We sell to toolrooms and die shops that must place accurate holes in jigs and dies without marking out.
We want a vertical jig borer that one skilled operator sets and runs by hand, for a room kept at 20 °C.

1. **Volume and cost.** 40 machines a year, at a works cost of no more than EUR 60,000 each.
2. **Work.** Pieces up to 350 kg and 750 mm wide, on a clamping face of at least 600 × 500 mm with 16 mm T-slots for our customers' clamps.
3. **Reach.** The tool must reach every point of a field of 500 × 450 mm and feed at least 175 mm. With the tool retracted, the space from table to spindle nose must be settable by power from 200 mm or less to 600 mm or more, within two minutes end to end. It must stay put if the current fails.
4. **Accuracy.** Both coordinates set within 0.01 mm, with scales that read 0.002 mm or finer.
5. **Cutting.** Morse 4 tools. Drilling 25 mm in steel takes 3.5 kN of thrust and 50 N m at about 300 rpm. A jammed tool must not wreck the drive.
6. **Speeds.** From 60 rpm or slower to 1,750 rpm or faster, no step above 1.5 times.
7. **Power motions.** Feeds from 0.04 mm a turn or finer to 0.25 mm or coarser, stopping by themselves at a set depth. Power movement across the 450 mm within 30 s.
8. **Supply.** 220 V three-phase, fused at 16 A. No motor restarts after a power cut. Main switch handle 0.6 to 1.9 m above the floor (EN 60204-1).
9. **Site.** Floor space 2.3 × 2.6 m, headroom 2.5 m, 4 t crane.
10. **Tool shelf.** 40 kg, within the operator's reach.

---

### What 0.01 mm and 3.5 kN ask of the frame

Iron grows 0.011 mm per metre and kelvin, so one degree along a metre uses up the whole setting allowance. Heat must stay away from the spindle, and thrust must not tilt it. At the tool, 50 N m at 300 rpm is 1.6 kW. The work and the thrust together press on the table with 6.9 kN.

| Choice | Taken | Rejected, and why |
|---|---|---|
| Frame | Two columns with a rail across them | A single column must reach 375 mm to the middle of 750 mm work: 3.5 kN × 0.375 m = 1.3 kN m on one column. Here the spindle stands 255 mm before the guides: 0.9 kN m, shared by two |
| Coordinates | Table moves lengthwise, head crosses on the rail | A cross slide under the table stacks two slides beneath work and thrust, and their errors add |
| Measuring | Ground screws, with a correction strip for each | Hand-lapped master screws read no finer and cost more |
| Speeds | Four two-speed stages | Three stages give eight speeds; (1,750/60)^(1/7) is a step of 1.62, over the limit |
| Main motor | Low on the bed | On the head, its heat would enter beside the spindle |

### Ways that carry without fighting each other

The table runs on one prism, which guides it, and one flat, which only carries. Even if the flat took all 6.9 kN and the table's own 3 kN or so, 120 × 1,070 mm of contact would see 0.08 N/mm² on average, and about 0.13 at one end with the tool 317 mm off the table's middle. Scraped iron carries several times that. The table stays on its ways over the whole 600 mm of travel, and is held down by weight alone.

The rail is led sideways by both edges of the right column's guide. The left guide leaves 0.4 mm at its outer edge, so the rail can grow. The rail clamp pinches the right guide alone.

### Reading a thousandth from an ordinary screw

Both screws have a lead of 5 mm. A drum with 250 divisions makes each one 0.02 mm, and a 20-part vernier reads 0.001 mm.

What remains is the screw's pitch error. Each machine is measured and a steel strip is laser-cut to its error curve. A follower on the strip shifts the vernier. On the table axis, 1 mm of strip moves the reading by less than 0.01 mm, so the strip is easy to make. Fluted knobs turn the screws through 72-tooth worm wheels for the last approach.

### Raising the rail and leaving it there

A 0.75 kW motor drives one shaft with two worms, so both lifting screws turn together. 1,400 rpm ÷ 1.97 (belt) ÷ 14 (worms) × 6 mm gives 5.1 mm/s, or 100 s for the full 508 mm. The screws have a lead angle of 3.8° and hold by friction above about 0.06; oiled bronze on steel has about 0.1 at rest. Each nut turns in slots, to level its end of the rail by 0.11 mm each way.

### Sixteen speeds through a long drive

A 3 kW motor takes 11.5 A. With the lift motor's 3.5 A and 0.3 A for control and light, the total is 15.3 A. A 4 kW motor would pass 16 A.

The gearbox hangs inside the bed. From it an upright shaft and a cross shaft reach the head through three pairs of mitre gears, and a 48:64 pair turns the spindle. The speeds run from 51 to 1,992 rpm in steps of 1.22 to 1.30.

A 4 mm mild steel pin guards the train. Two sections of 12.6 mm² at 320 N/mm² on a 25 mm shaft part at 100 N m, which is 134 N m at the spindle.

The spindle runs in two pairs of angular-contact bearings inside an 85 mm quill. Its driving gear has bearings of its own and turns it through loose splines, so tooth forces don't push it aside.

### Feeding the quill by hand or power

A 24-tooth pinion of module 2 moves the quill 151 mm a turn. Worm wheels of 28 and 54 teeth and three change ratios give 0.033, 0.1 and 0.3 mm per spindle turn. A 6° cone joins the feed to the pinion. Drawn in with 2.3 kN at a friction of 0.1, it carries 0.1 × 2.3 × 44 / 0.105 = 96 N m, or 4.0 kN at the rack.

The cross traverse takes its drive from the cross shaft. Its worm wheel is pinched by disc springs and slips at 8 N m, which protects the screw at a stop.

### Pieces, materials and processes

| Pieces | Material | Process, and what it asks |
|---|---|---|
| Bed, columns, beam, rail, table, saddle, head | Cast iron GJL-300 | Full-mould casting, relieved, milled, scraped. Foam patterns need no draft, which suits ribbed hollow shapes at 40 a year |
| Head cover, feed cover, top arm, guide arm, two large handwheels | Cast iron GJL-300 | Sand casting, with draft and a parting |
| Most caps, cartridges, pulleys | Cast iron GJL-300 | Turned from continuous-cast bar; no pattern |
| Gears, spindle, power-driven worms | 16MnCr5 | Turned, cut, case-hardened; fits ground or honed |
| Table and cross screws, quill | 31CrMoV9 | Turned, nitrided, ground |
| Lifting screws, upright and cross shafts, most levers | Steel C45 | Turned from bar, the shafts on bright bar |
| Nuts of the screws, worm wheels, most bushes | Bronze CuSn12 | Turned or milled; threads or teeth cut |
| Shelf and post | Mild steel S235 | Laser-cut and sawn, welded |

The price aim favours foam patterns over large pattern sets, correction strips over lapped screws, and repeated pieces: four reversing gears and six cartridges.

### Bought parts

Motors, bearings, locknuts, shaft seals, belt, oil pump, switchgear, ball knobs and dial indicator are bought. So is a glass scale for the table, whose readout stands apart.

### Order of assembly

1. Close the gearbox and fit it into the bed from below; add the clutch, main motor and drive case.
2. Fit the table's handwheel unit, the table and its screw, then the table clamp, switchgear and speed levers.
3. Bolt on the columns; add the rail, lifting screws, top beam, worm shaft and lift motor.
4. Fit the saddle and cross screw, then the complete head.
5. Add the bevel box, cross shaft, traverse, end box, upright shaft and shelf.
6. Measure both axes, cut the strips to match and close the covers.

### Check against the brief

| Need | Verdict |
|---|---|
| Cost | Not costed: castings, bought parts and hours at 40 a year must be added up against EUR 60,000 before release |
| Work size and load | Met: face 700 × 600 mm; 848 mm clear between the lifting nuts, the narrowest place below the nose nut; 0.08 N/mm² on average on the flat way |
| T-slots, Morse 4 | Met: six slots of 16 mm; a Morse 4 socket 107 mm deep in the spindle |
| Field, tool feed | Met: 600 × 508 mm, 200 mm |
| Table to nose | Met: 154 to 662 mm under the nose nut, in 100 s, of which the limit switches may take up to 10 mm at each end; the screws hold |
| Reading | Met: 0.001 mm |
| Setting within 0.01 mm | Not shown: 2 K between screw and work takes 0.011 mm over 500 mm, and the gearbox heats the bed. Its warming must be worked out before release, and the gearbox cooled if need be; then to be tested, also warm |
| 50 N m at 300 rpm | Met: 99 N m at 289 rpm before losses, about 80 after |
| 3.5 kN thrust | 4.0 kN by calculation; the feed gears' tooth stresses are still to be worked out, and cone friction and feed gears to be tested |
| Jammed tool | The shear pin parts at 134 N m at the spindle by calculation; to be tested, as its steel varies |
| Speeds and feeds | Met: 51 to 1,992 rpm in steps up to 1.30; 0.033 to 0.3 mm a turn |
| Stop at set depth | Met: the feed stops at any quill travel from about 36 to 198 mm. For shallow holes the rail is set up to 36 mm higher: 636 mm where 600 would do, and the limit switches leave at least 652. The feed stops 2 mm before its dog, which is set that much lower, or the rest is fed by hand to the indicator |
| Power movement across | Met only at the two highest spindle speeds: 450 mm in 18 or 24 s. The other speeds take more than 30 s. The traverse needs a small motor of its own, with a spring-return switch so that it can't restart, and locked out while the lift motor runs, to stay within 16 A |
| Supply, no restart | Running current met, with 15.3 A; whether 16 A fuses bear the main motor's direct start is to be worked out from their melting curve and tested; if not, it needs a soft starter. No restart: met, by a self-holding contactor and a spring-return lift switch |
| Main switch height | Missed: the knob stands at 425 mm, beside the other switchgear. A lockable wall isolator is needed |
| Site | Met: 2,048 × 2,310 mm, 2,260 mm high with the rail up, 3.42 t |
| Shelf | Reach met: about 830 mm high on the operator's side, its front edge 185 mm behind the spindle's axis. Load to be tested: with 40 kg at the outer edge, about 50 N/mm² in the 5 mm sheet where the plate on it ends, and more round the post's weld, where the stress must first be worked out |

Three more weak spots can't stay as they are. The cutting zone is open and the drive shafts, with their long keyways, run bare but for a tube below the guide arm. The tool needs an adjustable guard, and both shafts need telescopic covers, whose closed length may cost travel. The model below has none of the changes named here and in the check above, and mustn't be released without them. Work on the gearbox's gears means raising the machine and taking the box out from below. Stands for 3.42 t must carry the machine before anyone reaches under it, and a lifting table must carry the box.

design.py (build123d, millimetres) builds the pieces and their assembly, and ends with product, the parts list, where each made piece names the folder of its shop programs. Its other words: bodies: what moves as one, the first standing still; joins: how the copies of a body hold; joints: a tree, each at 0 in the pose drawn; stops: copies that meet at the end of a range; loops: pins that close a linkage; couples: gears, screws, belts and cables; followers: pushed along until they touch; springs: their two ends; order: each copy with the way it comes from, and how far; show: about six seconds of the product at work; carries: the load of its use; yearly: how many are made in a year; spec: the ratings, loads, sizes and flows of such a product; drives: what moves each axis; tools: tool points with their payload; harnesses: wires and cables with their ends, holds and runs, cut to length; fills: oil, gas, sand, potting or vacuum in a vessel, not drawn; tolerances: datums, sizes and fits that matter, by piece. Part 1 of 12:

FILE: design.py
import math
from collections import namedtuple
from functools import cache

from build123d import *


# Double-column jig borer. x runs from the bed's nose to the rear and is 0 at the spindle; -y is the operator's side.
UP, DOWN, REAR, FRONT, LEFT, RIGHT = (0, 0, 1), (0, 0, -1), (1, 0, 0), (-1, 0, 0), (0, 1, 0), (0, -1, 0)
ORIGIN, CUT = (0, 0, 0), Mode.SUBTRACT
PLAY, TIGHT, DRIVEN = 0.05, 0.02, 0.03  # running fits, press fits, and ground press fits that alone hold a piece
BACKLASH, WORM_BACKLASH, TICK_DEPTH = 0.15, 0.3, 0.2
LIP_SQUEEZE = 0.45  # rod and shaft seals, a side
BUSH_CLOSURE = 0.04  # a bush is bored so much larger, as pressing closes it by 0.03
DRAFT = 1.5  # sand castings
SLOPE = math.tan(math.radians(DRAFT))

# Bed
SKIRT_Z, DECK_Z, RIM_Z, WAY_Z = 30, 520, 545, 555
BED_WALL, BED_RIB = 26, 20
NOSE_X, TAIL_X, DECK_HALF = -920, 1080, 262
WAY_X, FLAT_WAY_Y = (-830, 1060), (-235, -115)
PRISM_X, PRISM_Y, PRISM_TOP, PRISM_Z = -880, 185, 50, 565
TROUGH_X, TROUGH_HALF, TROUGH_Z = (-705, 1040), 100, 455
# z, nose x, tail x, half width at the ends and at the wings, wing's front x, rear x and outer y, its front and rear radius
BED_ROWS = [(SKIRT_Z, -465, 900, 350, 365, 98, 790, 728, 60, 235),
            (80, -498, 912, 322, 340, 118, 783, 700, 64, 212),
            (170, -590, 940, 292, 320, 135, 775, 668, 72, 182),
            (290, -738, 990, 266, 307, 146, 768, 647, 84, 150),
            (410, -856, 1040, 250, 301, 151, 763, 638, 94, 126),
            (DECK_Z, -905, 1068, 244, 300, 154, 760, 634, 100, 110)]
BED_RIBS_X = (-440, -150, 160, 735)
FEET = [(-385, 0), (620, -560), (620, 560)]
FOOT_BOSS_Z = (70, 130)
SWITCH_PAD_Y, WHEEL_PAD_Y, SELECTOR_PAD_Y, DRIVE_PAD_Y = -315, -272, -668, 655
SWITCH_X, SWITCH_Z, SWITCH_W, SWITCH_H, SWITCH_DEPTH = -234, 373, 418, 304, 108
RECESS_X, RECESS_Z, RECESS_Y = (8, 122), (362, 456), -262
CLAMP_AT, CAM_D, CAM_THROW, CAM_REST, CAM_SWING = (66, -300, 405), 36, 2, -3, 5  # the tappet meets the strip after this swing; 8 degrees more strain the jaw to 10 kN, and 5 remain
CAM_LEVER_D, CAM_LEVER_DEPTH = 13, 12  # the lever is driven into the cam at its full size
JAW_U, JAW_W, JAW_PLATE, JAW_V = -10, 40, (48, 56), (118, 146.5)  # from the clamp bracket's middle
JAW_FOOT_HALF, JAW_DOWELS_U = 38, (14, -28)  # a dowel on each side of the clamp rod takes the pinch
JAW_HOOK_U, JAW_RIB, JAW_STRIP_W, TAPPET_Z, TAPPET_THREAD = (-24, 26), (4, 50), 37, 74, (64, 83)
CLAMP_STRIP_X, CLAMP_STRIP_Z, CLAMP_STRIP_W, CLAMP_STRIP_T = (-290, 385), 539, 16, 1.5
STRIP_SPACER_L = WAY_Z + PLAY - CLAMP_STRIP_Z - CLAMP_STRIP_T
CLUTCH_AT, CLUTCH_LEAN, CLUTCH_ARM = (126, -508, 305), 15, 75  # its shaft passes outside the lift screw
CLUTCH_WEB_X = (625, 650)
BAR_NOTCH_X, BAR_HOLE_AT, BAR_HOLE_D = (-200, -125), (850, 0, 190), 65  # lifting bars of 60 go through the notches and the rear hole, before and behind the centre of mass
SERVICE_AT, SERVICE_HALF, SERVICE_RIM, PLATE_T = (785, 445, 290), (100, 130), 25, 4  # a hand hole behind each wing, for the gearbox's seals, the links and the clutch
CABLE_HOLE_D, CABLE_Y, CABLE_Z, CABLE_X, RISER_AT, GLAND_XS, GLAND_Z = 44, 190, 462, 300, (405, 505), (400, 340), 410
ROOF_Z, POWER_CABLE_D, CLEAT_PITCH, CLEAT_H = DECK_Z - 25, 9.6, 22, 22

# Switchgear: from the middle of the switch cover's seat
PANEL_U, PANEL_HALF, PANEL_GAP, PANEL_T = (-110, 196), 140, 5, 3
UPPER_ROW, LOWER_ROW, DIN_RAIL_L = 45, -62, 148
STRIP_AT, TERMINAL_PITCH = (-60, -65), 5.2
ENTRY_U, ENTRY_VS, ENTRY_WALL, FOAM_T, FOAM_GAP = -150, (-23, -87, -55, -119), (-68, -48), 3, 2  # glands for the supply, main motor, loom and lift motor; the cover's gasket, free and squeezed
EARTH_AT, EARTH_LUG_Z, LOCK_WASHER_T = (-4, -86), (5.2, 6.2), 0.7
TERMINALS = "PE1 La Lb PE2 L1 L2 L3 24V 0Va 0Vb UP2 DOWN2 0Vc HOLD RUN1 RUN2 UP1 DOWN1 U V W PE3 U2 V2 W2 PE4".split()  # from the top down
Device = namedtuple("Device", "at turn width height depth")
DEVICES = {"Control transformer": Device((160, UPPER_ROW), 0, 53, 90, 62), "Lift breaker": Device((110, UPPER_ROW), 0, 44.5, 89, 76), "Main breaker": Device((63, UPPER_ROW), 0, 44.5, 89, 76),
           "Isolator": Device((20, UPPER_ROW), 0, 36, 68, 56), "Fuse holder": Device((-18, UPPER_ROW), 0, 35, 80, 62), "Main contactor": Device((63, LOWER_ROW), 0, 45, 58, 57),
           "Lift contactors": Device((133, LOWER_ROW), 0, 90, 58, 57), "Terminal strip": Device(STRIP_AT, -90, TERMINAL_PITCH * len(TERMINALS), 44, 47)}

# Table and its screw
TABLE_X, TABLE_Z, TABLE_L, TABLE_W = 152, 650, 700, 600
TABLE_RANGE = (-435, 165)
TABLE_H = TABLE_Z - WAY_Z
GUTTER_L, GUTTER_W, HORN_X, TABLE_SIDE = 820, 660, 535, 318
SLOT_COUNT, SLOT_PITCH = 6, 105
WIPER_T, FELT_T, STOP_L = 5, 3, 50
SCALE_X, SCALE_SCREWS_X, SCALE_SKIRT_T = (-357, 425), (-345, -170, 20, 345), 6
OILER_X, OILER_Z, NUT_OILER_Z = 440, 56, 15
SCREW_Z, SCREW_D, LEAD = 505, 40, 5
SCREW_COVER_R, SCREW_COVER_Z, SCREW_COVER_L, SCREW_COVER_T = 28, (20, 52), 615, 2  # inside; its edge and crown over the screw's axis
TABLE_NUT_X, TABLE_NUT_L = 250, 100
TAIL_BEARING_X = (660, 700)
SKEW_MODULE, SKEW_TEETH, SKEW_FACE, SKEW_HELIX, SKEW_BACKLASH = 2.5, 21, 22, 45, 0.25
SKEW_D = SKEW_MODULE * SKEW_TEETH / math.cos(math.radians(SKEW_HELIX))
WHEEL_X, WHEEL_Z, TABLE_WHEEL_D = -740, SCREW_Z - SKEW_D, 362
TABLE_ROD_AT, TABLE_ROD_D, FOLLOWER_X, ARM_T = (-272, 533), 8, -15, 8  # pitch corrector
TABLE_ERRORS = (0.1, 0.3, 0.2, 0, 0, -0.2, -0.4, -0.3, 0, 0.2, 0.4, 0.3, 0.1)  # the screw's pitch error, 115 times enlarged, as measured on each machine

# Micrometer heads: along the shaft from the housing's seat
DRUM_D, DRUM_W, DRUM_TICKS, VERNIER_PARTS, DRUM_ROOM_D, DRUM_COVER_D = 150, 26, 250, 20, 156, 180  # a tick is 0.02, and the vernier reads 0.001
DRUM_BORE, DRUM_FACE, DRUM_CORD, DRUM_RECESS = 136, 18, 3, 0.5  # the graduated ring is turned on its hub to set zero
FINE_MODULE, FINE_TEETH, FINE_WORM_D, FINE_W, FINE_WORM_L = 1.5, 72, 20, 24, 24
FINE_HELIX = math.degrees(math.atan(FINE_MODULE / FINE_WORM_D))
SLEEVE_D, SLEEVE_L, SLEEVE_THROW, SLEEVE_SWING, SLEEVE_FLAT, SLEEVE_SLOT_Z = 36, 50, 4, 60, 12, -14  # an eccentric swings the worm into mesh
SLEEVE_U = (FINE_MODULE * FINE_TEETH + FINE_WORM_D) / 2 + SLEEVE_THROW * math.sin(math.radians(SLEEVE_SWING / 2))
VERNIER_W, VERNIER_R, VERNIER_SPREAD = 22, 68.5, 28
SPOKE_BLEND = 5
HUB_L, CROSS_HUB_L, WASHER_D, WASHER_T = 42, 54, 50, 3
WASHER_SEATS = (HUB_L, CROSS_HUB_L - WASHER_T)  # on the table wheel's hub, on the cross screw's shoulder
WHEEL_FLOOR, WHEEL_PIN_Z, WHEEL_PIN_L, WHEEL_PULL = 30, 34, 32, 6  # the cross wheel runs free until it is pulled onto its pin
ROOM_FLOOR, CARRIER_T, PLUNGER_AT, PLUNGER_D, PLUNGER_BOSS, CARRIER_SPRING_V = 25, 10, (62, 30.5), 10, 92, (-66, -36)
Micrometer = namedtuple("Micrometer", "radius length worm drum boss tilt window")
TABLE_MICROMETER = Micrometer(radius=105, length=180, worm=90, drum=154, boss=84, tilt=0, window=160)
CROSS_MICROMETER = Micrometer(radius=90, length=88, worm=60, drum=22, boss=110, tilt=45, window=180)

# Speed selector, shelf and gearbox
SELECTOR_X, SELECTOR_Z, SELECTOR_R, SELECTOR_DEPTH, LEVER_SLOT_W = 400, 325, 200, 78, 58.5
SPEED_LEVERS = [(-10, 20, 44), (0, 20, 16), (50, 78, 30), (78, 34, 2)]  # degrees above the front in high and in low gear, place along the stud
SELECTOR_SLOTS = [(34, 78), (-10, 20)]
SPEED_LEVER_R, SELECTOR_HUB_D, SELECTOR_HUB_W = 345, 80, 14
POST_X, POST_Y, POST_Z, POST_D, STAY_Z, SHELF_Z = 405, -875, 278, 101.6, 488, 828
SHELF_FRONT, SHELF_GAP = -220, 25  # the end box comes down past the shelf with room for a finger
POST_WALL, POST_FLANGE_T, STAY_D, STAY_WALL = 4, 12, 42.4, 3
GEAR_MODULE, GEAR_FACE, TRANSFER_TEETH = 2.5, 20, 64
GEAR_SHAFTS = [(540, 310), (540, 210), (460, 270), (380, 210), (300, 270)]  # x and z, from the motor onward
GEAR_STAGES = [((40, 40), (35, 45)), ((40, 40), (30, 50)), ((40, 40), (22, 58)), ((52, 28), (17, 63))]  # high pair, low pair
GEAR_CASE_X, GEAR_CASE_Z, GEAR_CASE_HALF, GEAR_CASE_WALL = (212, 608), (106, 414), 230, 14  # inside
GEAR_CASE_END, GEAR_LID_T, FILLER_AT, DRAIN_AT = 22, 24, (270, -65), (300, 114)
GASKET_T, FILLER_COLLAR_H, DRAIN_PIPE_L, TRANSFER_FLANGE_R, TRANSFER_FLANGE_T, TRANSFER_DEPTH = 0.5, 40, 460, 110, 8, 60
SEAL_RING_D, SEAL_RING_HALF, SEALING_WASHER_T, STANDPIPE_D, STANDPIPE_Z = 56, 10, 1.5, 32, (-82, 18)
SHEAR_PIN_D = 4  # mild steel; it parts at 100 N m, which is 130 at the spindle, before any key or shaft yields
GEAR_ZONE, SHIFT, FORK_W, SHIFT_WAYS = 112, 42, 20, (1, -1, 1, 1)
SHIFT_ROD_AT, SHIFT_ROD_D, ROD_END_D, ROD_EYE = [(565, 395), (515, 125), (540, 395), (490, 125)], 18, 14, 270
DETENT_AT, DETENT_BALL, DETENT_DEPTH, DETENT_SEAT, DETENT_FLOOR = 132, 8, 3, 30, 33
ROCKER_ARMS, ROCKER_T, ROCKER_PITCH, TAIL_BALL, LINK_L, LINK_T = (112, 216, 130, 110), 8, 25, 12, 218, 6
CLUTCH_ROD_AT, CLUTCH_EYE, CLUTCH_CRANK, CLUTCH_SWING, CLUTCH_SHAFT_D = (590, 355), 290, 30, 10.5, 20
CONE_R, CONE_ANGLE, CONE_Z, CONE_GROOVE, CLUTCH_SPRING_Z = 52, 12, (85, 107), 128, (160, 223)  # from the motor's flange
LINING_T, RELEASE_Z, CLUTCH_THREAD, WEAR_SLOT = 4, CONE_GROOVE + 5, (116, 166), 8  # the link's slot lets the lining wear 0.7 before the fork's nuts are reset
STUB_GEAR_Z, TRANSFER_FACE = 104, 22
SPLINE_FLANKS = 0.1  # the gears centre on their ground bores, and their flanks move in hardening

# Columns and top beam
COLUMN_GAP, COLUMN_OUT, COLUMN_FRONT, COLUMN_TOP_Z, COLUMN_FOOT_H = 870, 575, 297, 1810, 45
COLUMN_IN, COLUMN_H = COLUMN_GAP / 2, COLUMN_TOP_Z - DECK_Z
COLUMN_WALL, COLUMN_RIBS_Z = 24, (300, 600, 900)
COLUMN_DOWELS, BEAM_DOWELS = [(350, 410), (590, 410)], [(335, 505), (465, 505)]
LIMIT_X, LIMIT_REACH, LIMIT_LAP, CONDUIT_AT, CONDUIT_D = 345, 14, 10, (420, 935), 15
LIMIT_TRACK_Y, LIMIT_SEAT, LIMIT_TRAVEL = COLUMN_IN - 10, 10, 6  # a milled track presses the plungers in by 4; each switch is set by its thread, and locked
STOP_DEPTH = 25  # of the pins that end the travel of rail and saddle
GUIDE_X, GUIDE_Y, GUIDE_Z = (255, 290), (530, 620), (700, 1795)
RAIL_CHEEK_Y = {1: GUIDE_Y[1] + 0.4, -1: -GUIDE_Y[1] - PLAY}
INNER_CHEEK_X, INNER_CHEEK_Y = 283, (PLAY - GUIDE_Y[0], -505)  # both edges of the right guide lead the rail, and the clamp pinches that guide against this cheek
LIFT_X, LIFT_Y, LIFT_D, LIFT_LEAD, LIFT_FOOT_Z = 247, 470, 32, 6, 690
LIFT_TUBE_D, LIFT_TUBE_L, LIFT_TUBE_Z = 54, 712, -10
RAIL_WICKS, RAIL_WICK_D, RAIL_WICK_H = [(178, 615, 42), (182, -564, 42)], 46, 4
LIFT_NUT_CIRCLE, LIFT_NUT_SLOT, LIFT_NUT_SLOTS = 74, 4.5, ((7.2, 42), (11.5, 20))  # turned in its slots, a nut levels its end of the rail by 0.11 each way
BEAM_X, BEAM_HALF, BEAM_H, WORM_BOX_H, WORM_BOX_D = (238, 490), 600, 155, 172, 124
WORM_MODULE, WORM_STARTS, WORM_TEETH, WORM_D, WORM_L, WORM_HUB, WORM_SPACER_L = 2.5, 2, 28, 40, 40, 38, 78
WORM_BEARING_Y = 408  # each worm runs between two bearings
LIFT_KEY_Z, LIFT_KEY_RUN = 2, 22  # the wheels go in after the worm shaft; their keys are driven down into them, and shut in by the locknuts
WORM_ANGLE = math.degrees(math.asin(WORM_MODULE * WORM_STARTS / WORM_D))
AXIAL_MODULE = WORM_MODULE / math.cos(math.radians(WORM_ANGLE))
WORM_X, WORM_Z = LIFT_X + (WORM_D + AXIAL_MODULE * WORM_TEETH) / 2, 109
LIFT_MOTOR_X, LIFT_MOTOR_Z, BELT_TAKE_UP = 473.5, BEAM_H + 80, 12  # IEC 80 feet, slotted so far each way
SMALL_PULLEY_D, LARGE_PULLEY_D, PULLEY_GAP, PULLEY_W = 71, 140, 7, 33  # SPZ
GUARD_R, GUARD_DEPTH, GUARD_GRIP, GUARD_PLATE_T = (90, 62), 64, 30, 6

# Cross rail: heights from its lead screw
RAIL_Z, RAIL_RANGE, RAIL_HALF = 1200, (-100, 408), 665
RAIL_FACE_X, RAIL_LIP_X, CHANNEL_X, LEG_X, RAIL_WAY_HALF = 130, 162, 195, 200, 570
RAIL_TOP, RAIL_BOTTOM, LEG_Z, NUT_SEAT_Z, RAIL_BOX_Z, RAIL_BOX_HALF = 102, -155, (-295, 118), -330, (-165, 122), COLUMN_IN - 12
KEEPER_Z, KEEPER_HALF, LIFT_WAY_D = -92, 200, 44
CROSS_X, CROSS_D, BRACKET_Y = 160, 32, (262, 345)
END_BOX_X, END_BOX_Z, END_BOX_W = (88, 325), (-285, 70), 125
DRIVE_X, DRIVE_Z, UPRIGHT_Y, SHAFT_D = 140, 205, 710, 25
TRAVERSE_Y, UPRIGHT_TOP_Z, GUIDE_ARM_Z = -685, 2040, (-345, -240)
STEADY_SEAT, STEADY_KEY_Z, STEADY_CAP_D = 97, 74, 88  # the upright shaft's bearing in the guide arm
TRAVERSE_MODULE, TRAVERSE_TEETH, TRAVERSE_FACE, TRAVERSE_BUSH_Z = 1.5, (4, 36), 16, (46, 136)  # starts of the worm, teeth of its wheel
TRAVERSE_WORM_D, TRAVERSE_WORM_L, TRAVERSE_BUSH_D, TRAVERSE_NEEDLES, TRAVERSE_THRUST = 18, 24, 30, (16, 22, 16), (16, 29, 4)  # the shaft runs on needles, radially and both ways along it
TRAVERSE_HELIX = math.degrees(math.asin(TRAVERSE_MODULE * TRAVERSE_TEETH[0] / TRAVERSE_WORM_D))  # the handwheel turns it back up to a friction of 0.3
TRAVERSE_AXIAL = TRAVERSE_MODULE / math.cos(math.radians(TRAVERSE_HELIX))
SLIP_FACE_D, SLIP_COLLAR_L, SLIP_PLATE_L, DISC_SPRING, DISC_FITTED = 44, 10, 22, (63, 31, 1.8), 3.6  # DIN 2093 C 63, 4.15 free: 2.2 kN, so the wheel slips at 8 N m
REVERSING_MODULE, REVERSING_TEETH, REVERSING_FACE, REVERSING_HUB = 2, 30, 10, 43
REVERSING_BUSH_D, REVERSING_OIL_Z, WORM_OILER_R = 23, 38, 25
DOG_D, DOG_HALF, DOG_TOOTH, DOG_CRANK, TRAVERSE_ROOM_D, TRAVERSE_SEATS = 40, 9, 5, 10, 66, (-40, 47, 50)  # plug, nose and cap
CORRECTOR_X, CORRECTOR_Z, CROSS_RULE_L, CROSS_RULE_W, CROSS_RULE_T, RULE_SINK = 192, -175, 614, 22, 3, 5
CROSS_ERRORS = (0.1, 0.2, 0.1, -0.1, -0.2, -0.1, 0.1, 0.1, 0, 0, -0.1)  # 43 times enlarged, as measured on each machine
CROSS_STRIP_X, FOLLOWER_DROP, ARM_REACH, END_BOSS_T, LAMP_AT = 178, 16.5, 30, 28, (-41, -46)
MITRE_MODULE, MITRE_TEETH, MITRE_FACE = 3, 24, 15
CARTRIDGE_D, CARTRIDGE_FLANGE_D, CARTRIDGE_Z = 80, 110, (42, 80, 90)  # nose, seat and back, from the gears' apex
LARGE_SEAL, HEAD_SEALS_Z, OIL_SLEEVE_Z = (35, 47, 7), (-113, 103), (-119, 38)  # in the head the keyed shaft slides dry through gear and sleeve, and the seals run on those

# Saddle and head: from the spindle's axis, heights as on the rail
HEAD_Y, CROSS_TRAVEL = -175, 508
SADDLE_RANGE = (-CROSS_TRAVEL / 2 - HEAD_Y, CROSS_TRAVEL / 2 - HEAD_Y)
SADDLE_X, SADDLE_HALF, SADDLE_Z, SADDLE_WAIST, KEEPER_T, GIB_T = 85, 245, (-190, 126), (-102, 66), 14, 6
SADDLE_CLAMPS, WICK_Y = [(122, -138), (-128, -138)], 195
WICK_SCREWS_Z, LOWER_WICKS_Y, LOWER_SCREWS_Z, SADDLE_NUT_Y = (78, 104), (172, 222), -122, -100
WICK_D, WICK_L, WELL_D, WELL_INSET, MIDDLE_WICK, LOWER_WICK_Z = 5, 12, 6, 10, (150, -81), -151  # upright oil wells behind the ways, each with a felt wick
CROSS_STRIP_Y, CROSS_STRIP_FACE, STRIP_POCKET_X, STRIP_POCKET_Z = (-584, 520), RAIL_FACE_X + 1, RAIL_FACE_X + 12, (-9, 19)  # its screws, its front, the pocket's floor and edges
SADDLE_JAW_X, SADDLE_JAW_HALF, SADDLE_JAW_Z = (111, 127), 34, (-12, 18)
KEEPER_GIB, KEEPER_GIB_AT, KEEPER_POCKET, KEEPER_GIB_SCREWS = (380, 10, 4), -41, 4.5, (-165, -55, 55, 165)
HEAD_Z, HEAD_FRONT_X, FEED_SIDE_Y, FEED_COVER_T, FEED_TOP_X, FEED_SLANT = (-208, 335), -128, -165, 12, -60, 15
HEAD_WALL, FEED_ROOF_Z = 8, 298
TOWER_Z, DOME_H, DOME_THREAD = 590, 62, 80

# A pump on the layshaft lifts oil from the mitres' bath to the take-off wheel; it falls on the spur gears, and a tray leads it back. From the pump's seat
PUMP_PAD_H, PUMP_HALF, PUMP_H, PUMP_PORT, PUMP_SPIGOT_D = 18, (22, 32), 25, (20, 13), 20
PIPE_D, PIPE_WALL, PIPE_BEND, UNION_L, UNION_DEPTH, BANJO_AT = 6, 1, 15, 10, 8, (36, PUMP_PORT[0], -59)
SPILLWAY_X, WORM_JET_AT, TRAY_D, TRAY_T, TRAY_COLLAR = 78, (2, -85, 405), 171, 2.5, (31, 36, 9)

# Quill and spindle
QUILL_D, QUILL_PLAY, QUILL_Z, QUILL_STROKE, QUILL_FELT_D = 85, 0.03, (-235, 290), 200, 98
NOSE_Z, NOSE_THREAD, HOLDER_FLANGE_Z, HOLDER_L = -280, 56, (-10, -4), 70
MORSE_D, MORSE_TAPER, MORSE_L = 31.267, 0.0519, 102.5  # Morse taper 4
SOCKET_DEPTH, TANG_SLOT_W, TANG_SLOT_Z, KNOCK_OUT_D = 107, 12.2, (98, 130), 10  # DIN 228; a bar through the bore knocks a tanged tool out
RACK_MODULE, PINION_TEETH, RACK_X, PINION_Z = 2, 24, -38.5, 55
PINION_X = RACK_X - RACK_MODULE * PINION_TEETH / 2
SPINDLE_TEETH, LAY_TEETH, HEAD_GEAR_Z, SLEEVE_BEARINGS_Z = 64, 48, DRIVE_Z + STUB_GEAR_Z, (340, 404)
SPLINE, SPLINES_Z, SPINDLE_TOP_Z, SPLINE_FLOAT = (23, 28, 6), 304, 585, 0.2  # ISO 14, six splines; they float, so that the gear can't push the spindle aside
BINDER_AT, BINDER_BOSS = (30, 16), 96

# Quill feed: the controls
FEED_KNOB_AT, REVERSE_AT, CONTROL_SWING = (-2, 270), (-52, 188), 30
FEED_CAP_X, FEED_WORM_Y, FEED_WORM_Z, FINE_BLOCK_Z = -132, -90, 125, -48
DIAL_D, DIAL_Z, CAPSTAN_Z, CAPSTAN_LEAN = 106, -FEED_SIDE_Y + FEED_COVER_T + 0.5, (192, 284), 22  # along the pinion shaft
CAPSTAN_ARM_D, CAPSTAN_BEND, CAPSTAN_PATH = 11, 40, [(17, 0, 0), (52, 0, 0), (128, 0, 26)]

# Quill feed: the gears
WormPair, SkewPair = namedtuple("WormPair", "d teeth helix axial"), namedtuple("SkewPair", "module teeth face")
FEED_WORM_MODULE, FEED_WORM_L = 2, 24
TAKE_OFF_PAIR, FEED_PAIR = (WormPair(d, teeth, math.degrees(math.asin(FEED_WORM_MODULE / d)), FEED_WORM_MODULE / math.sqrt(1 - (FEED_WORM_MODULE / d) ** 2)) for d, teeth in ((64, 28), (31.8, 54)))
TAKE_OFF_SKEW, FINE_SKEW = SkewPair(2, 12, 16), SkewPair(1.5, 14, 12)
FEED_SHAFT_D, FEED_PLAY, FEED_BUSH_D, FEED_BUSH_L, FEED_PIN_D = 12, 0.03, 18, 16, 4
CHANGE_MODULE, CHANGE_SUM, CHANGE_TEETH, CHANGE_FACE, CHANGE_SHIFT = 1.25, 80, (20, 60, 40), 8, 17
CLUSTER_Z, CLUSTER_NECK, GEAR_BLOCK_Z, FEED_LAY_PINS_Z = (210, 232, 254), 24, (187, 281), (164, 210)
BLOCK_GEARS_Z = [z + way * CHANGE_SHIFT for z, way in zip(CLUSTER_Z, (-1, 0, 1))]
TAKE_OFF_Y, TAKE_OFF_Z, TAKE_OFF_HALF = -(TAKE_OFF_PAIR.d + TAKE_OFF_PAIR.axial * TAKE_OFF_PAIR.teeth) / 2, 380, 7
FEED_SHAFT_AT = (-27, TAKE_OFF_Y - TAKE_OFF_SKEW.module * TAKE_OFF_SKEW.teeth * math.sqrt(2))
FEED_LAY_AT = (FEED_SHAFT_AT[0] + math.sqrt((CHANGE_MODULE * CHANGE_SUM / 2) ** 2 - (FEED_SHAFT_AT[1] - FEED_WORM_Y) ** 2), FEED_WORM_Y)
FEED_SHAFT_TURN, FEED_LAY_TURN = 180 / TAKE_OFF_SKEW.teeth, -7 * 360 / REVERSING_TEETH
FEED_SHAFT_Z, FEED_KEYS_Z = (GEAR_BLOCK_Z[0] - FEED_BUSH_L, TAKE_OFF_Z + TAKE_OFF_SKEW.face / 2 + 2 * PLAY + FEED_BUSH_L), (244, TAKE_OFF_Z - 6)
FEED_LAY_Z = (FEED_WORM_Z + 25, GEAR_BLOCK_Z[1] + FEED_BUSH_L)
TAKE_OFF_BUSHES_X, TAKE_OFF_KEYS_X = (FEED_SHAFT_AT[0] - TAKE_OFF_SKEW.face / 2 - PLAY - FEED_BUSH_L, 20), (-23, 9.5)
TAKE_OFF_X = (TAKE_OFF_BUSHES_X[0] + 0.5, TAKE_OFF_BUSHES_X[1] + FEED_BUSH_L)
TAKE_OFF_HUB = -FEED_SHAFT_AT[0] - TAKE_OFF_HALF
FEED_COLLAR_L = 12
FEED_COLLARS_Z = [TAKE_OFF_Z - TAKE_OFF_HUB - k * FEED_COLLAR_L for k in (2, 1)]  # by them the take-off gear stands on the feed shaft's upper bush
FEED_BEARING_X, FEED_TAIL_X = FEED_CAP_X + 7, FEED_LAY_AT[0] + REVERSING_HUB
FINE_WHEEL_AT = (-87, FEED_WORM_Y - FINE_SKEW.module * FINE_SKEW.teeth * math.sqrt(2), -80)
FINE_BUSHES_Z, FINE_COLLAR_Z, FINE_PIN_Z = (FINE_BLOCK_Z, -6, FEED_WORM_Z + 7), 10.05, 13
FINE_SHAFT_Z, FINE_PINS_Z = (FINE_WHEEL_AT[2] - 6, FINE_BUSHES_Z[-1] + FEED_BUSH_L), (FINE_COLLAR_Z + 6, FEED_WORM_Z - FINE_PIN_Z)
FINE_HUBS = (20, 28, FINE_WHEEL_AT[0] - FEED_BEARING_X - 14, 19, 5), (FEED_SHAFT_D, 22, 19, FINE_PIN_Z, FEED_PIN_D)  # on the worm and on the handwheel's shaft: bore, diameter, end, and the pin's place and size

# Quill feed: the cranks, from the cover's inner face
FEED_CRANK, FEED_CRANK_W, FEED_CRANK_T, FEED_STOP_R, FEED_ROCKER_ARM, FEED_ROCKER_Z = 2 * CHANGE_SHIFT, 14, 16, 30, 20, (16.5, 24.5)
FEED_BALL, DIMPLE_D, FEED_DETENT_R, FEED_DETENT_FLOOR = 6, 4.5, 20, 14.15
FEED_FORK_AT, FEED_FORK_Z, FEED_FORK_T, FEED_GUIDE_Z = (-10, -139), (246, 278), 8, (228, 328)

# Pinion shaft, along it from the quill's axis: cone clutch and balance spring
PINION_HALF, PINION_BUSH_D, PINION_BUSH_END, PINION_END, PINION_KEYS_Z = 18, 54, 52, 270, (75, DIAL_Z + 22)
FEED_WHEEL_Z, FEED_CONE_Z, FEED_CONE_R, FEED_CONE_ANGLE, FEED_CLIP_Z = (-FEED_WORM_Y - 8, -FEED_WORM_Y + 8), (81, 96), 45, 6, 128  # drawn in with 2.3 kN, by 2 N m on the nut, it carries 4 kN of feed
DRAW_PIN_Z, DRAW_PITCH, DRAW_BORE, DRAW_THRUST, FEED_THROAT_Z = 67, 1.25, 10.2, (10, 24, 4), -FEED_WORM_Y + 10
BARREL_D, BARREL_Z, BALANCE_Z, BALANCE_T, BALANCE_TURNS, BALANCE_PITCH, BALANCE_PRELOAD = 106, (-104, -54), (-100, -56), 1, 11, 2.2, 880
BALANCE_TONGUE, BALANCE_HOOK, BALANCE_LEAD = 10, 4.5, 20
BALANCE_START, BALANCE_CORE = BALANCE_HOOK / math.tan(math.radians(BALANCE_LEAD)), BALANCE_HOOK + BALANCE_HOOK / math.sin(math.radians(BALANCE_LEAD))
BALANCE_BENDS = [(90 + BALANCE_LEAD, BALANCE_HOOK), *((180, BALANCE_CORE + BALANCE_PITCH * k / 2) for k in range(2 * BALANCE_TURNS)), (-180, BALANCE_HOOK)]

# Feed knock-off, inside the head's front rib
KNOCK_OFF_AT, KNOCK_OFF_D, KNOCK_OFF_SHAFT_D, KNOCK_OFF_ARM, KNOCK_OFF_LEVER_Z, TONGUE_W, TONGUE_L = (-99, -16), 8, 10, 24, (134, 142), 5, 5
KNOCK_OFF_DOG_H, KNOCK_OFF_DOG_TURN, KNOCK_OFF_BLOCK_HALF, FINGER_Z, FINGER_TURN, DEPTH_BAR_FOOT = 14, 152, 12, 182.5, 167, 40

# Depth gauge
DEPTH_SLIDE_TOP, DEPTH_SCREW_Z, DEPTH_SLOT, INDICATOR_AT = 122, 106, (-187, 136), (29, 36)
DEPTH_BAR_X, DEPTH_ARM_T = (HEAD_FRONT_X + 2, HEAD_FRONT_X + 14), 14


# ---------------------------------------------------------------- places

def on(point, way=UP, turn=0):
    """The place at point whose z runs along way; its x is the machine's x, or y where way is along x."""
    return Plane(point, x_dir=LEFT if way in (REAR, FRONT) else REAR, z_dir=way).location * Rot(0, 0, turn)


def circle_of(diameter, count, z, start=45):
    return [(diameter / 2 * math.cos(a), diameter / 2 * math.sin(a), z) for a in (math.radians(start + 360 * k / count) for k in range(count))]


def polar(radius, degrees):
    return radius * math.cos(math.radians(degrees)), radius * math.sin(math.radians(degrees))


def meshed(turn, teeth, mate_teeth, bearing):
    """The turn of a gear that meshes with one at turn; bearing is the direction from that one to it."""
    return bearing + 180 + 180 / mate_teeth + (bearing - turn) * teeth / mate_teeth


def linked(eye, arm):
    """The angle, from +y about the clutch shaft, of an arm whose link ends at eye (y, z)."""
    dy, dz = eye[0] - CLUTCH_AT[1], eye[1] - CLUTCH_AT[2]
    span = math.hypot(dy, dz)
    return math.degrees(math.atan2(dz, dy) + math.copysign(math.acos((arm ** 2 + span ** 2 - LINK_L ** 2) / (2 * arm * span)), dz))


def link_place(x, side, eye, arm):
    """A link that lies beside an arm and its rod, from the arm's pin toward the rod's eye."""
    dy, dz = polar(arm, linked(eye, arm))
    pin = Vector(x + side * ROCKER_T / 2, CLUTCH_AT[1] + dy, CLUTCH_AT[2] + dz)
    return Plane(pin, x_dir=Vector(pin.X, *eye) - pin, z_dir=(side, 0, 0)).location


Linkage = namedtuple("Linkage", "tail tail_turn slot slot_span arm link swing")


def linkage(stage):
    """A speed lever's ball-ended tail works in the slot of a rocker, whose other arm draws the shift rod by a link."""
    (high, low, station), (x, z), way, arm = SPEED_LEVERS[stage], SHIFT_ROD_AT[stage], SHIFT_WAYS[stage], ROCKER_ARMS[stage]
    half, reach, rise = (low - high) / 2, CLUTCH_AT[1] - SELECTOR_PAD_Y + station + SELECTOR_HUB_W / 2, SELECTOR_Z - CLUTCH_AT[2]
    tail = round(2 * (x - SELECTOR_X) / (1 + math.cos(math.radians(half))))
    throw = polar(tail, half)[1]
    eyes = [(-ROD_EYE - shift, z) for shift in (0, SHIFT)[::way]]
    slot = 180 - math.degrees(math.atan2(rise + throw, reach))
    shifted = reach * math.tan(math.radians(180 - slot - linked(eyes[1], arm) + linked(eyes[0], arm))) - rise
    return Linkage(tail, high + half - 180, slot, (reach, math.hypot(reach, rise + abs(throw))), linked(eyes[0], arm), link_place(x, 1 if stage < 2 else -1, eyes[0], arm),
                   half - math.degrees(math.asin(shifted / tail)))


SIDES = (1, -1)
BED, ALONG_X = Location(), on(ORIGIN, REAR)
TABLE = Pos(TABLE_X, 0, WAY_Z)
COLUMN = Pos(0, 0, DECK_Z)
BEAM = Pos(0, 0, COLUMN_TOP_Z)
RAIL = Pos(0, 0, RAIL_Z)
HEAD = Pos(0, HEAD_Y, RAIL_Z)
NOSE = on((NOSE_X, 0, SCREW_Z), REAR)
TABLE_SCREW = NOSE * Rot(0, 0, -90)
TABLE_NUT = Pos(TABLE_X + TABLE_NUT_X, 0, SCREW_Z)
SCREW_COVER = Pos(TROUGH_X[0], 0, SCREW_Z)
TABLE_STOPS = [Pos(TABLE_X + end + s * (HORN_X + FELT_T + WIPER_T + STOP_L / 2), PRISM_Y, PRISM_Z) for end, s in zip(TABLE_RANGE, (-1, 1))]
FLAT_WIPERS = [TABLE * on((s * HORN_X, sum(FLAT_WAY_Y) / 2, 0), way, turn) for s, way, turn in ((-1, FRONT, 180), (1, REAR, 0))]
PRISM_WIPERS = [TABLE * on((s * HORN_X, PRISM_Y, 0), way, turn) for s, way, turn in ((-1, FRONT, 180), (1, REAR, 0))]
WIPER_PLATES = [place * Pos(0, 0, FELT_T) for place in FLAT_WIPERS + PRISM_WIPERS]
OILERS = [TABLE * Pos(s * OILER_X, y, OILER_Z) for s in SIDES for y in (sum(FLAT_WAY_Y) / 2, PRISM_Y)] + [TABLE * on((GUTTER_L / 2 - 8, 0, NUT_OILER_Z), REAR)]
TABLE_RULE = Pos(-712, -285, RIM_Z)
TABLE_STRIP = TABLE * on((0, -TABLE_SIDE, 0), RIGHT)
LINEAR_SCALE = TABLE * on((25, -GUTTER_W / 2, 74), RIGHT)
TRIP_DOG = TABLE * on((-98, -GUTTER_W / 2, 50), RIGHT)
CLAMP_BRACKET = on((CLAMP_AT[0], RECESS_Y, CLAMP_AT[2]), RIGHT)
CLAMP_CAM = on(CLAMP_AT, REAR, 180 - CAM_REST)
CAM_TOPS = [CAM_D / 2 + polar(CAM_THROW, CAM_REST + swing)[1] for swing in (0, CAM_SWING)]
CLAMP_ROD = CLAMP_BRACKET * on((JAW_U, CAM_TOPS[0], JAW_W), LEFT)
JAW_DOWELS = [CLAMP_BRACKET * Pos(u, 38, JAW_PLATE[1] - 20) for u in JAW_DOWELS_U]
CLAMP_STRIP = Pos(TABLE_X, RECESS_Y - JAW_STRIP_W, CLAMP_STRIP_Z)
LEVER_REST = CLAMP_CAM * Pos(28, 10.5, -27.5)
CLUTCH_LEVER = on(CLUTCH_AT, FRONT, -90 + CLUTCH_LEAN)
LINK_PIN = (CLUTCH_LEVER * Pos(CLUTCH_ARM, 0, 20.5)).position
LINK_REACH = math.hypot(CLAMP_AT[1] - LINK_PIN.Y, CLAMP_AT[2] - LINK_PIN.Z)
LINK_PULLED = (CLUTCH_LEVER * Rot(0, 0, -CLUTCH_SWING) * Pos(CLUTCH_ARM, 0)).position
LATCH_REACH, LATCH_DROP = math.hypot(CLAMP_AT[1] - LINK_PULLED.Y, CLAMP_AT[2] - LINK_PULLED.Z), 7
CLUTCH_LINK = on(tuple(LINK_PIN), FRONT, -math.degrees(math.atan2(CLAMP_AT[2] - LINK_PIN.Z, CLAMP_AT[1] - LINK_PIN.Y)))
SWITCH_COVER = on((SWITCH_X, SWITCH_PAD_Y, SWITCH_Z), RIGHT)
BUTTONS, LIFT_SWITCH_AT = [(119, 102), (153, 102)], (-101, 76)
LAMP_BOX = on((-540, WHEEL_PAD_Y - 10, 408), RIGHT)
ENTRIES = [SWITCH_COVER * Pos(ENTRY_U, v, ENTRY_WALL[1]) for v in ENTRY_VS]
BAR_HOLE = on(BAR_HOLE_AT, LEFT)
SERVICE_COVERS = [on((SERVICE_AT[0], s * SERVICE_AT[1], SERVICE_AT[2]), REAR) for s in SIDES]
PANEL = SWITCH_COVER * Pos(0, 0, PANEL_GAP + PANEL_T)
PANEL_HOLES = [(-70, 122), (160, 118), (160, -122), (-2, -60)]
DIN_RAILS = [PANEL * Pos(114, UPPER_ROW), PANEL * Pos(-35, UPPER_ROW), PANEL * Pos(112, LOWER_ROW), PANEL * Pos(*STRIP_AT) * Rot(0, 0, -90)]
MOUNTS = {name: PANEL * Pos(*device.at) * Rot(0, 0, device.turn) for name, device in DEVICES.items()}
EARTH = PANEL * Pos(*EARTH_AT)
CLEATS = [on((x, CABLE_Y, ROOF_Z), DOWN) for x in (240, 5, -230)] + [on((-370, 55, TROUGH_Z - 22), DOWN, -90)]
LIFT_CLEATS = [on((x, -CABLE_Y, ROOF_Z), DOWN) for x in (240, 5, -230)]
LIFT_GLAND = BEAM * Pos(385, -497, BEAM_H) * Rot(0, 0, 30)
TABLE_HEAD = on((WHEEL_X, WHEEL_PAD_Y, WHEEL_Z), RIGHT)
END_BOX = RAIL * on((0, -RAIL_HALF, 0), RIGHT)
CROSS_HEAD = END_BOX * Pos(CROSS_X, 0, END_BOX_W)
MICROMETERS = [(TABLE_HEAD, TABLE_MICROMETER), (CROSS_HEAD, CROSS_MICROMETER)]
WHEEL_SHAFTS = [(TABLE_HEAD * Rot(0, 0, -90), TABLE_MICROMETER), (CROSS_HEAD, CROSS_MICROMETER)]
VERNIERS = [place * Rot(0, 0, size.window) * Pos(0, 0, size.drum) for place, size in MICROMETERS]
DRUMS = [place * Pos(0, 0, size.drum) for place, size in WHEEL_SHAFTS]
VERNIER_HOLES = [polar(VERNIER_R, s * VERNIER_SPREAD) for s in SIDES]
CARRIER = TABLE_HEAD * Pos(0, 0, ROOM_FLOOR + PLAY)
PILLARS = [CARRIER * Rot(0, 0, TABLE_MICROMETER.window) * Pos(*hole, CARRIER_T) for hole in VERNIER_HOLES]
PLUNGER = TABLE_HEAD * on((PLUNGER_AT[0], 0, PLUNGER_AT[1]), LEFT)
TABLE_ROD = on((WHEEL_X + PLUNGER_AT[0] - ARM_T / 2, *TABLE_ROD_AT), REAR)
TABLE_ROD_L = FOLLOWER_X + ARM_T - WHEEL_X - PLUNGER_AT[0]
ROD_EYES = [on((TABLE_ROD.position.X + station, *TABLE_ROD_AT), RIGHT) for station in (ARM_T + 8.2, TABLE_ROD_L - ARM_T - 8.2)]
FINE_SEATS = [place * Rot(0, 0, size.tilt) * on((SLEEVE_U, size.boss, size.worm - polar(SLEEVE_THROW, SLEEVE_SWING / 2)[0]), LEFT) for place, size in MICROMETERS]
FINE_SLEEVES = [seat * Rot(0, 0, SLEEVE_SWING / 2) for seat in FINE_SEATS]
FINE_WORMS = [sleeve * Pos(0, -SLEEVE_THROW) * Rot(0, 0, SLEEVE_SWING / 2) for sleeve in FINE_SLEEVES]
SLEEVE_HANDLE = on((14, 0, 4), REAR)
SLEEVE_SCREW = on(((SLEEVE_FLAT + polar(2.25, SLEEVE_SWING / 2)[1]) / math.cos(math.radians(SLEEVE_SWING / 2)) + 8, 0, SLEEVE_SLOT_Z), REAR)
SELECTOR = on((SELECTOR_X, SELECTOR_PAD_Y, SELECTOR_Z), RIGHT)
SELECTOR_HUBS = [SELECTOR * Pos(0, 0, along) * Rot(0, 0, 180 - angle) for angle, _, along in SPEED_LEVERS]
SPEED_CHART = SELECTOR * Pos(-102, 103, SELECTOR_DEPTH + 44) * Rot(0, 0, 47) * Rot(-90, 0, 0)
POST_FLANGE = on((POST_X, SELECTOR_PAD_Y - SELECTOR_DEPTH, POST_Z), RIGHT)
SHELF = Pos(POST_X, POST_Y, SHELF_Z)
MAIN_MOTOR = on((GEAR_SHAFTS[0][0], DRIVE_PAD_Y, GEAR_SHAFTS[0][1]), RIGHT)
DRIVE_CASE = Pos(DRIVE_X, UPRIGHT_Y, GEAR_SHAFTS[-1][1])
TRANSFER_SPAN = GEAR_SHAFTS[-1][0] - DRIVE_X
BEVEL_BOX = RAIL * Pos(DRIVE_X, UPRIGHT_Y, DRIVE_Z)
HEAD_APEX = HEAD * Pos(DRIVE_X, 0, DRIVE_Z)
HALF_TOOTH = 180 / MITRE_TEETH
# stub shaft, foot of the upright shaft, slider on it, cross shaft, slider on it, layshaft
CARTRIDGES = [DRIVE_CASE * on(ORIGIN, LEFT), DRIVE_CASE, BEVEL_BOX, BEVEL_BOX * on(ORIGIN, RIGHT), HEAD_APEX * on(ORIGIN, LEFT), HEAD_APEX]
MITRES = [place * Rot(0, 0, turn) for place, turn in zip(CARTRIDGES, (HALF_TOOTH, 0, 0, -HALF_TOOTH, HALF_TOOTH, 0))]
GEAR_CASE = on(ORIGIN, RIGHT)
STAGE_WAYS = [math.degrees(math.atan2(b[1] - a[1], b[0] - a[0])) for a, b in zip(GEAR_SHAFTS, GEAR_SHAFTS[1:])]
SHAFT_TURNS = [meshed(-HALF_TOOTH, TRANSFER_TEETH, TRANSFER_TEETH, 0)]
for ((driver, driven), _), stage_way in zip(GEAR_STAGES[::-1], STAGE_WAYS[::-1]):
    SHAFT_TURNS.insert(0, meshed(SHAFT_TURNS[0], driven, driver, stage_way + 180) % (360 / driver))
GEAR_AXES = [GEAR_CASE * Pos(*at) * Rot(0, 0, turn) for at, turn in zip(GEAR_SHAFTS, SHAFT_TURNS)]
ZONES = [15 - GEAR_CASE_HALF + GEAR_ZONE * k for k in range(len(GEAR_STAGES))]
STAGE_ENDS = [Pos(0, 0, zone) if way > 0 else on((0, 0, zone + 2 * GEAR_FACE + FORK_W + SHIFT), DOWN) for zone, way in zip(ZONES, SHIFT_WAYS)]
ROD_AXES = [GEAR_CASE * Pos(*at) for at in SHIFT_ROD_AT]
SHIFT_RODS = [axis * Pos(0, 0, SHIFT * (way < 0)) for axis, way in zip(ROD_AXES, SHIFT_WAYS)]
FORK_STATIONS = [zone + GEAR_FACE + FORK_W / 2 for zone in ZONES]
DETENTS = [on((x, -DETENT_AT, z), UP if z > SELECTOR_Z else DOWN) for x, z in SHIFT_ROD_AT]
LINKAGES = [linkage(stage) for stage in range(len(GEAR_STAGES))]

TAILS = [hub * Rot(0, 0, size.tail_turn) * on((0, 0, SELECTOR_HUB_W / 2), REAR) for hub, size in zip(SELECTOR_HUBS, LINKAGES)]
CLUTCH_SHAFT = on((0, *CLUTCH_AT[1:]), REAR)
ROCKERS = [CLUTCH_SHAFT * Pos(0, 0, x) for x, _ in SHIFT_ROD_AT]
SET_COLLARS = [CLUTCH_SHAFT * Pos(0, 0, x) for x in (min(SHIFT_ROD_AT)[0] - ROCKER_PITCH / 2 - 14, CLUTCH_WEB_X[1] + 0.2)]
CRANK_ANGLE = linked((-CLUTCH_EYE, CLUTCH_ROD_AT[1]), CLUTCH_CRANK)
CRANK = CLUTCH_SHAFT * Pos(0, 0, CLUTCH_ROD_AT[0] + ROCKER_T / 2)
SHAFT_PINS = [CLUTCH_SHAFT * on((0, 0, CLUTCH_AT[0] - 10), REAR), CRANK * on((0, 0, -8), REAR)]
CLUTCH = GEAR_AXES[0] * Pos(0, 0, -DRIVE_PAD_Y)
CLUTCH_ROD = GEAR_CASE * Pos(*CLUTCH_ROD_AT)
FORK_SPANS = [Vector(shaft) - Vector(rod) for rod, shaft in [*zip(SHIFT_ROD_AT, GEAR_SHAFTS), (CLUTCH_ROD_AT, GEAR_SHAFTS[0])]]
FORK_EYES = [rod * Pos(0, 0, station) for rod, station in zip([*SHIFT_RODS, CLUTCH_ROD], [*FORK_STATIONS, CONE_GROOVE + FORK_W / 2 - DRIVE_PAD_Y])]
FORKS = [eye * Rot(0, 0, math.degrees(math.atan2(span.Y, span.X))) for eye, span in zip(FORK_EYES, FORK_SPANS)]
FORK_PINS = [eye * on((-15, 0, 0), REAR) for eye in FORK_EYES[:-1]]
LINKS = [size.link for size in LINKAGES] + [link_place(CLUTCH_ROD_AT[0], 1, (-CLUTCH_EYE, CLUTCH_ROD_AT[1]), CLUTCH_CRANK)]
FILLER = Pos(*FILLER_AT, TROUGH_Z - 30)
DRAIN = on((DRAIN_AT[0], GEAR_CASE_HALF + GEAR_LID_T, DRAIN_AT[1]), LEFT)
TROUGH_DRAIN = on((TROUGH_X[1] + 24, 0, TROUGH_Z + 7.5), REAR)
CASE_DOWELS = [Pos(x, 0, TROUGH_Z - 40) for x in (184, 636)]
LID_DOWELS = [GEAR_CASE * Pos(x, z, -GEAR_CASE_HALF - GEAR_LID_T) for x, z in ((GEAR_CASE_X[0] - 7, 315), (GEAR_CASE_X[1] + 7, 205))]
SEAL_RING = on((GEAR_SHAFTS[-1][0], DRIVE_PAD_Y, GEAR_SHAFTS[-1][1]), RIGHT)
TRANSFER_COVER = DRIVE_CASE * on((TRANSFER_SPAN / 2, CARTRIDGE_Z[1] + GASKET_T, 0), LEFT)
HEAD_FILLER = HEAD * Pos(DRIVE_X + 58, 0, HEAD_Z[1] + 9)
# Each bath is filled up to its first plug and drained by its second: the place, and the wall under it
OIL_PLUGS = {"Drive case": [(DRIVE_CASE * on((-62, 0, -20), FRONT), 20), (DRIVE_CASE * on((0, 0, -75), DOWN), 29)],
             "Transfer cover": [(TRANSFER_COVER * Pos(u, v, TRANSFER_DEPTH), 8) for u, v in ((0, 62), (36, 77))],
             "Bevel box": [(BEVEL_BOX * on((0, 74, -20), LEFT), 32), (BEVEL_BOX * on((-27, 0, STANDPIPE_Z[0]), DOWN), 36)],
             "Head": [(HEAD_APEX * on((73, 0, -22), REAR), 12), (HEAD_APEX * on((36, -20, -59), DOWN), 12)]}
# The feed wheel dips in a bath of its own; behind the tower's plug lies the set screw of the sleeve's locknut
LONE_PLUGS = {"Feed cover": (HEAD * on((0, FEED_SIDE_Y - FEED_COVER_T, 9), RIGHT), FEED_COVER_T), "Head": (HEAD * on((10, -135, PINION_Z - 68), DOWN), HEAD_WALL),
              "Head cover": (HEAD * on((56, 0, SLEEVE_BEARINGS_Z[1] + 22.5), REAR), 19)}
PUMP, BANJO = HEAD * Pos(DRIVE_X, 0, HEAD_Z[1] + PUMP_PAD_H), HEAD_APEX * on(BANJO_AT, DOWN)
GLANDS = [on((x, DRIVE_PAD_Y, GLAND_Z), LEFT) for x in GLAND_XS]
DOWELS = [COLUMN * Pos(x, s * y, -20) for s in SIDES for x, y in COLUMN_DOWELS]
TOP_DOWELS = [BEAM * Pos(x, s * y, -20) for s in SIDES for x, y in BEAM_DOWELS]
LIMIT_SWITCHES = [on((LIMIT_X, -COLUMN_IN, RAIL_Z + end + z + s * LIMIT_LAP), LEFT) for end, z, s in zip(RAIL_RANGE, RAIL_BOX_Z, SIDES)]
CONDUIT_GLANDS = [on((CONDUIT_AT[0], -COLUMN_OUT, CONDUIT_AT[1]), RIGHT), END_BOX * on((200, END_BOX_Z[0], 30), RIGHT)]
TRAVERSE_BOX = RAIL * Pos(DRIVE_X, TRAVERSE_Y, DRIVE_Z)
TRAVERSE_TURN, TRAVERSE_SPAN, SHAFTS_APART = 195, (TRAVERSE_WORM_D + TRAVERSE_AXIAL * TRAVERSE_TEETH[1]) / 2, math.hypot(CROSS_X - DRIVE_X, DRIVE_Z)
TRAVERSE_LEAN = math.degrees(math.acos(DRIVE_Z / SHAFTS_APART) + math.asin(TRAVERSE_SPAN / SHAFTS_APART))
TRAVERSE_DROP = math.sqrt(SHAFTS_APART ** 2 - TRAVERSE_SPAN ** 2)
TRAVERSE_SHAFT, *REVERSING_GEARS = (TRAVERSE_BOX * Rot(0, -TRAVERSE_LEAN, 0) * on(ORIGIN, way, turn) for way, turn in ((DOWN, 0), (LEFT, 18), (RIGHT, -18)))
TRAVERSE_PIN = TRAVERSE_SHAFT * on((0, 0, 39), REAR)
TRAVERSE_ENDS = [TRAVERSE_SHAFT * on((0, 0, z), way) for z, way in zip(TRAVERSE_BUSH_Z, (UP, DOWN))]
TRAVERSE_AXIS, TRAVERSE_DOG = TRAVERSE_BOX * on(ORIGIN, LEFT), MITRES[3] * Pos(0, 0, UPRIGHT_Y - TRAVERSE_Y)
TRAVERSE_CAP = TRAVERSE_BOX * Pos(0, 0, TRAVERSE_SEATS[2])
TRAVERSE_LEVER = TRAVERSE_CAP * on((0, 0, 12), UP, TRAVERSE_TURN)
TRAVERSE_OILER = TRAVERSE_CAP * Pos(21, 0, 12)
WORM_OILER = TRAVERSE_SHAFT * on((WORM_OILER_R, 0, TRAVERSE_BUSH_Z[1] - TRAVERSE_THRUST[2]), REAR)
CRANK_PIN, TRAVERSE_DETENT = TRAVERSE_BOX * Pos(-DOG_CRANK, 0, 14.5), TRAVERSE_BOX * on((20 - SHIFT_ROD_D / 2, 0, 33), REAR)
ALL_DETENTS = [*DETENTS, TRAVERSE_DETENT]
GUIDE_ARM = RAIL * Pos(DRIVE_X, UPRIGHT_Y, GUIDE_ARM_Z[0])
TOP_ARM = BEAM * Pos(DRIVE_X, UPRIGHT_Y, BEAM_H + 10)
CROSS_SCREW = RAIL * on((CROSS_X, 0, 0), RIGHT)
SLIP_COLLAR_Z, SLIP_PLATE_Z = -TRAVERSE_Y - TRAVERSE_FACE / 2 - SLIP_COLLAR_L, -TRAVERSE_Y + TRAVERSE_FACE / 2
SLIP_NUT_Z = SLIP_PLATE_Z + SLIP_PLATE_L + 2 * DISC_FITTED
DISC_SPRINGS = [CROSS_SCREW * on((0, 0, SLIP_NUT_Z - DISC_FITTED), way) for way in (DOWN, UP)]
SCREW_BRACKET = RAIL * on((CROSS_X, BRACKET_Y[1], 0), RIGHT)
CROSS_RULE = RAIL * Plane((RAIL_FACE_X + RULE_SINK, 20, -112), x_dir=RIGHT, z_dir=FRONT).location
CROSS_STRIP = RAIL * on((CROSS_STRIP_FACE + CLAMP_STRIP_T, 0, SADDLE_CLAMPS[0][1]), FRONT)
CROSS_STRIP_SPACERS = [CROSS_STRIP * Pos(y, 0, -STRIP_SPACER_L) for y in CROSS_STRIP_Y]
RULE_INDEXES = [TABLE * on((6 - GUTTER_L / 2, -274, -6.5), FRONT, 180), HEAD * on((RAIL_FACE_X - 0.5, -SADDLE_HALF, -116), RIGHT, 90)]
DIRECTION_PLATES = [TABLE_HEAD * Rot(0, 0, 120) * on((TABLE_MICROMETER.radius + 1, 0, 148), REAR), END_BOX * on((END_BOX_X[0] - 2, -10, 53), FRONT)]
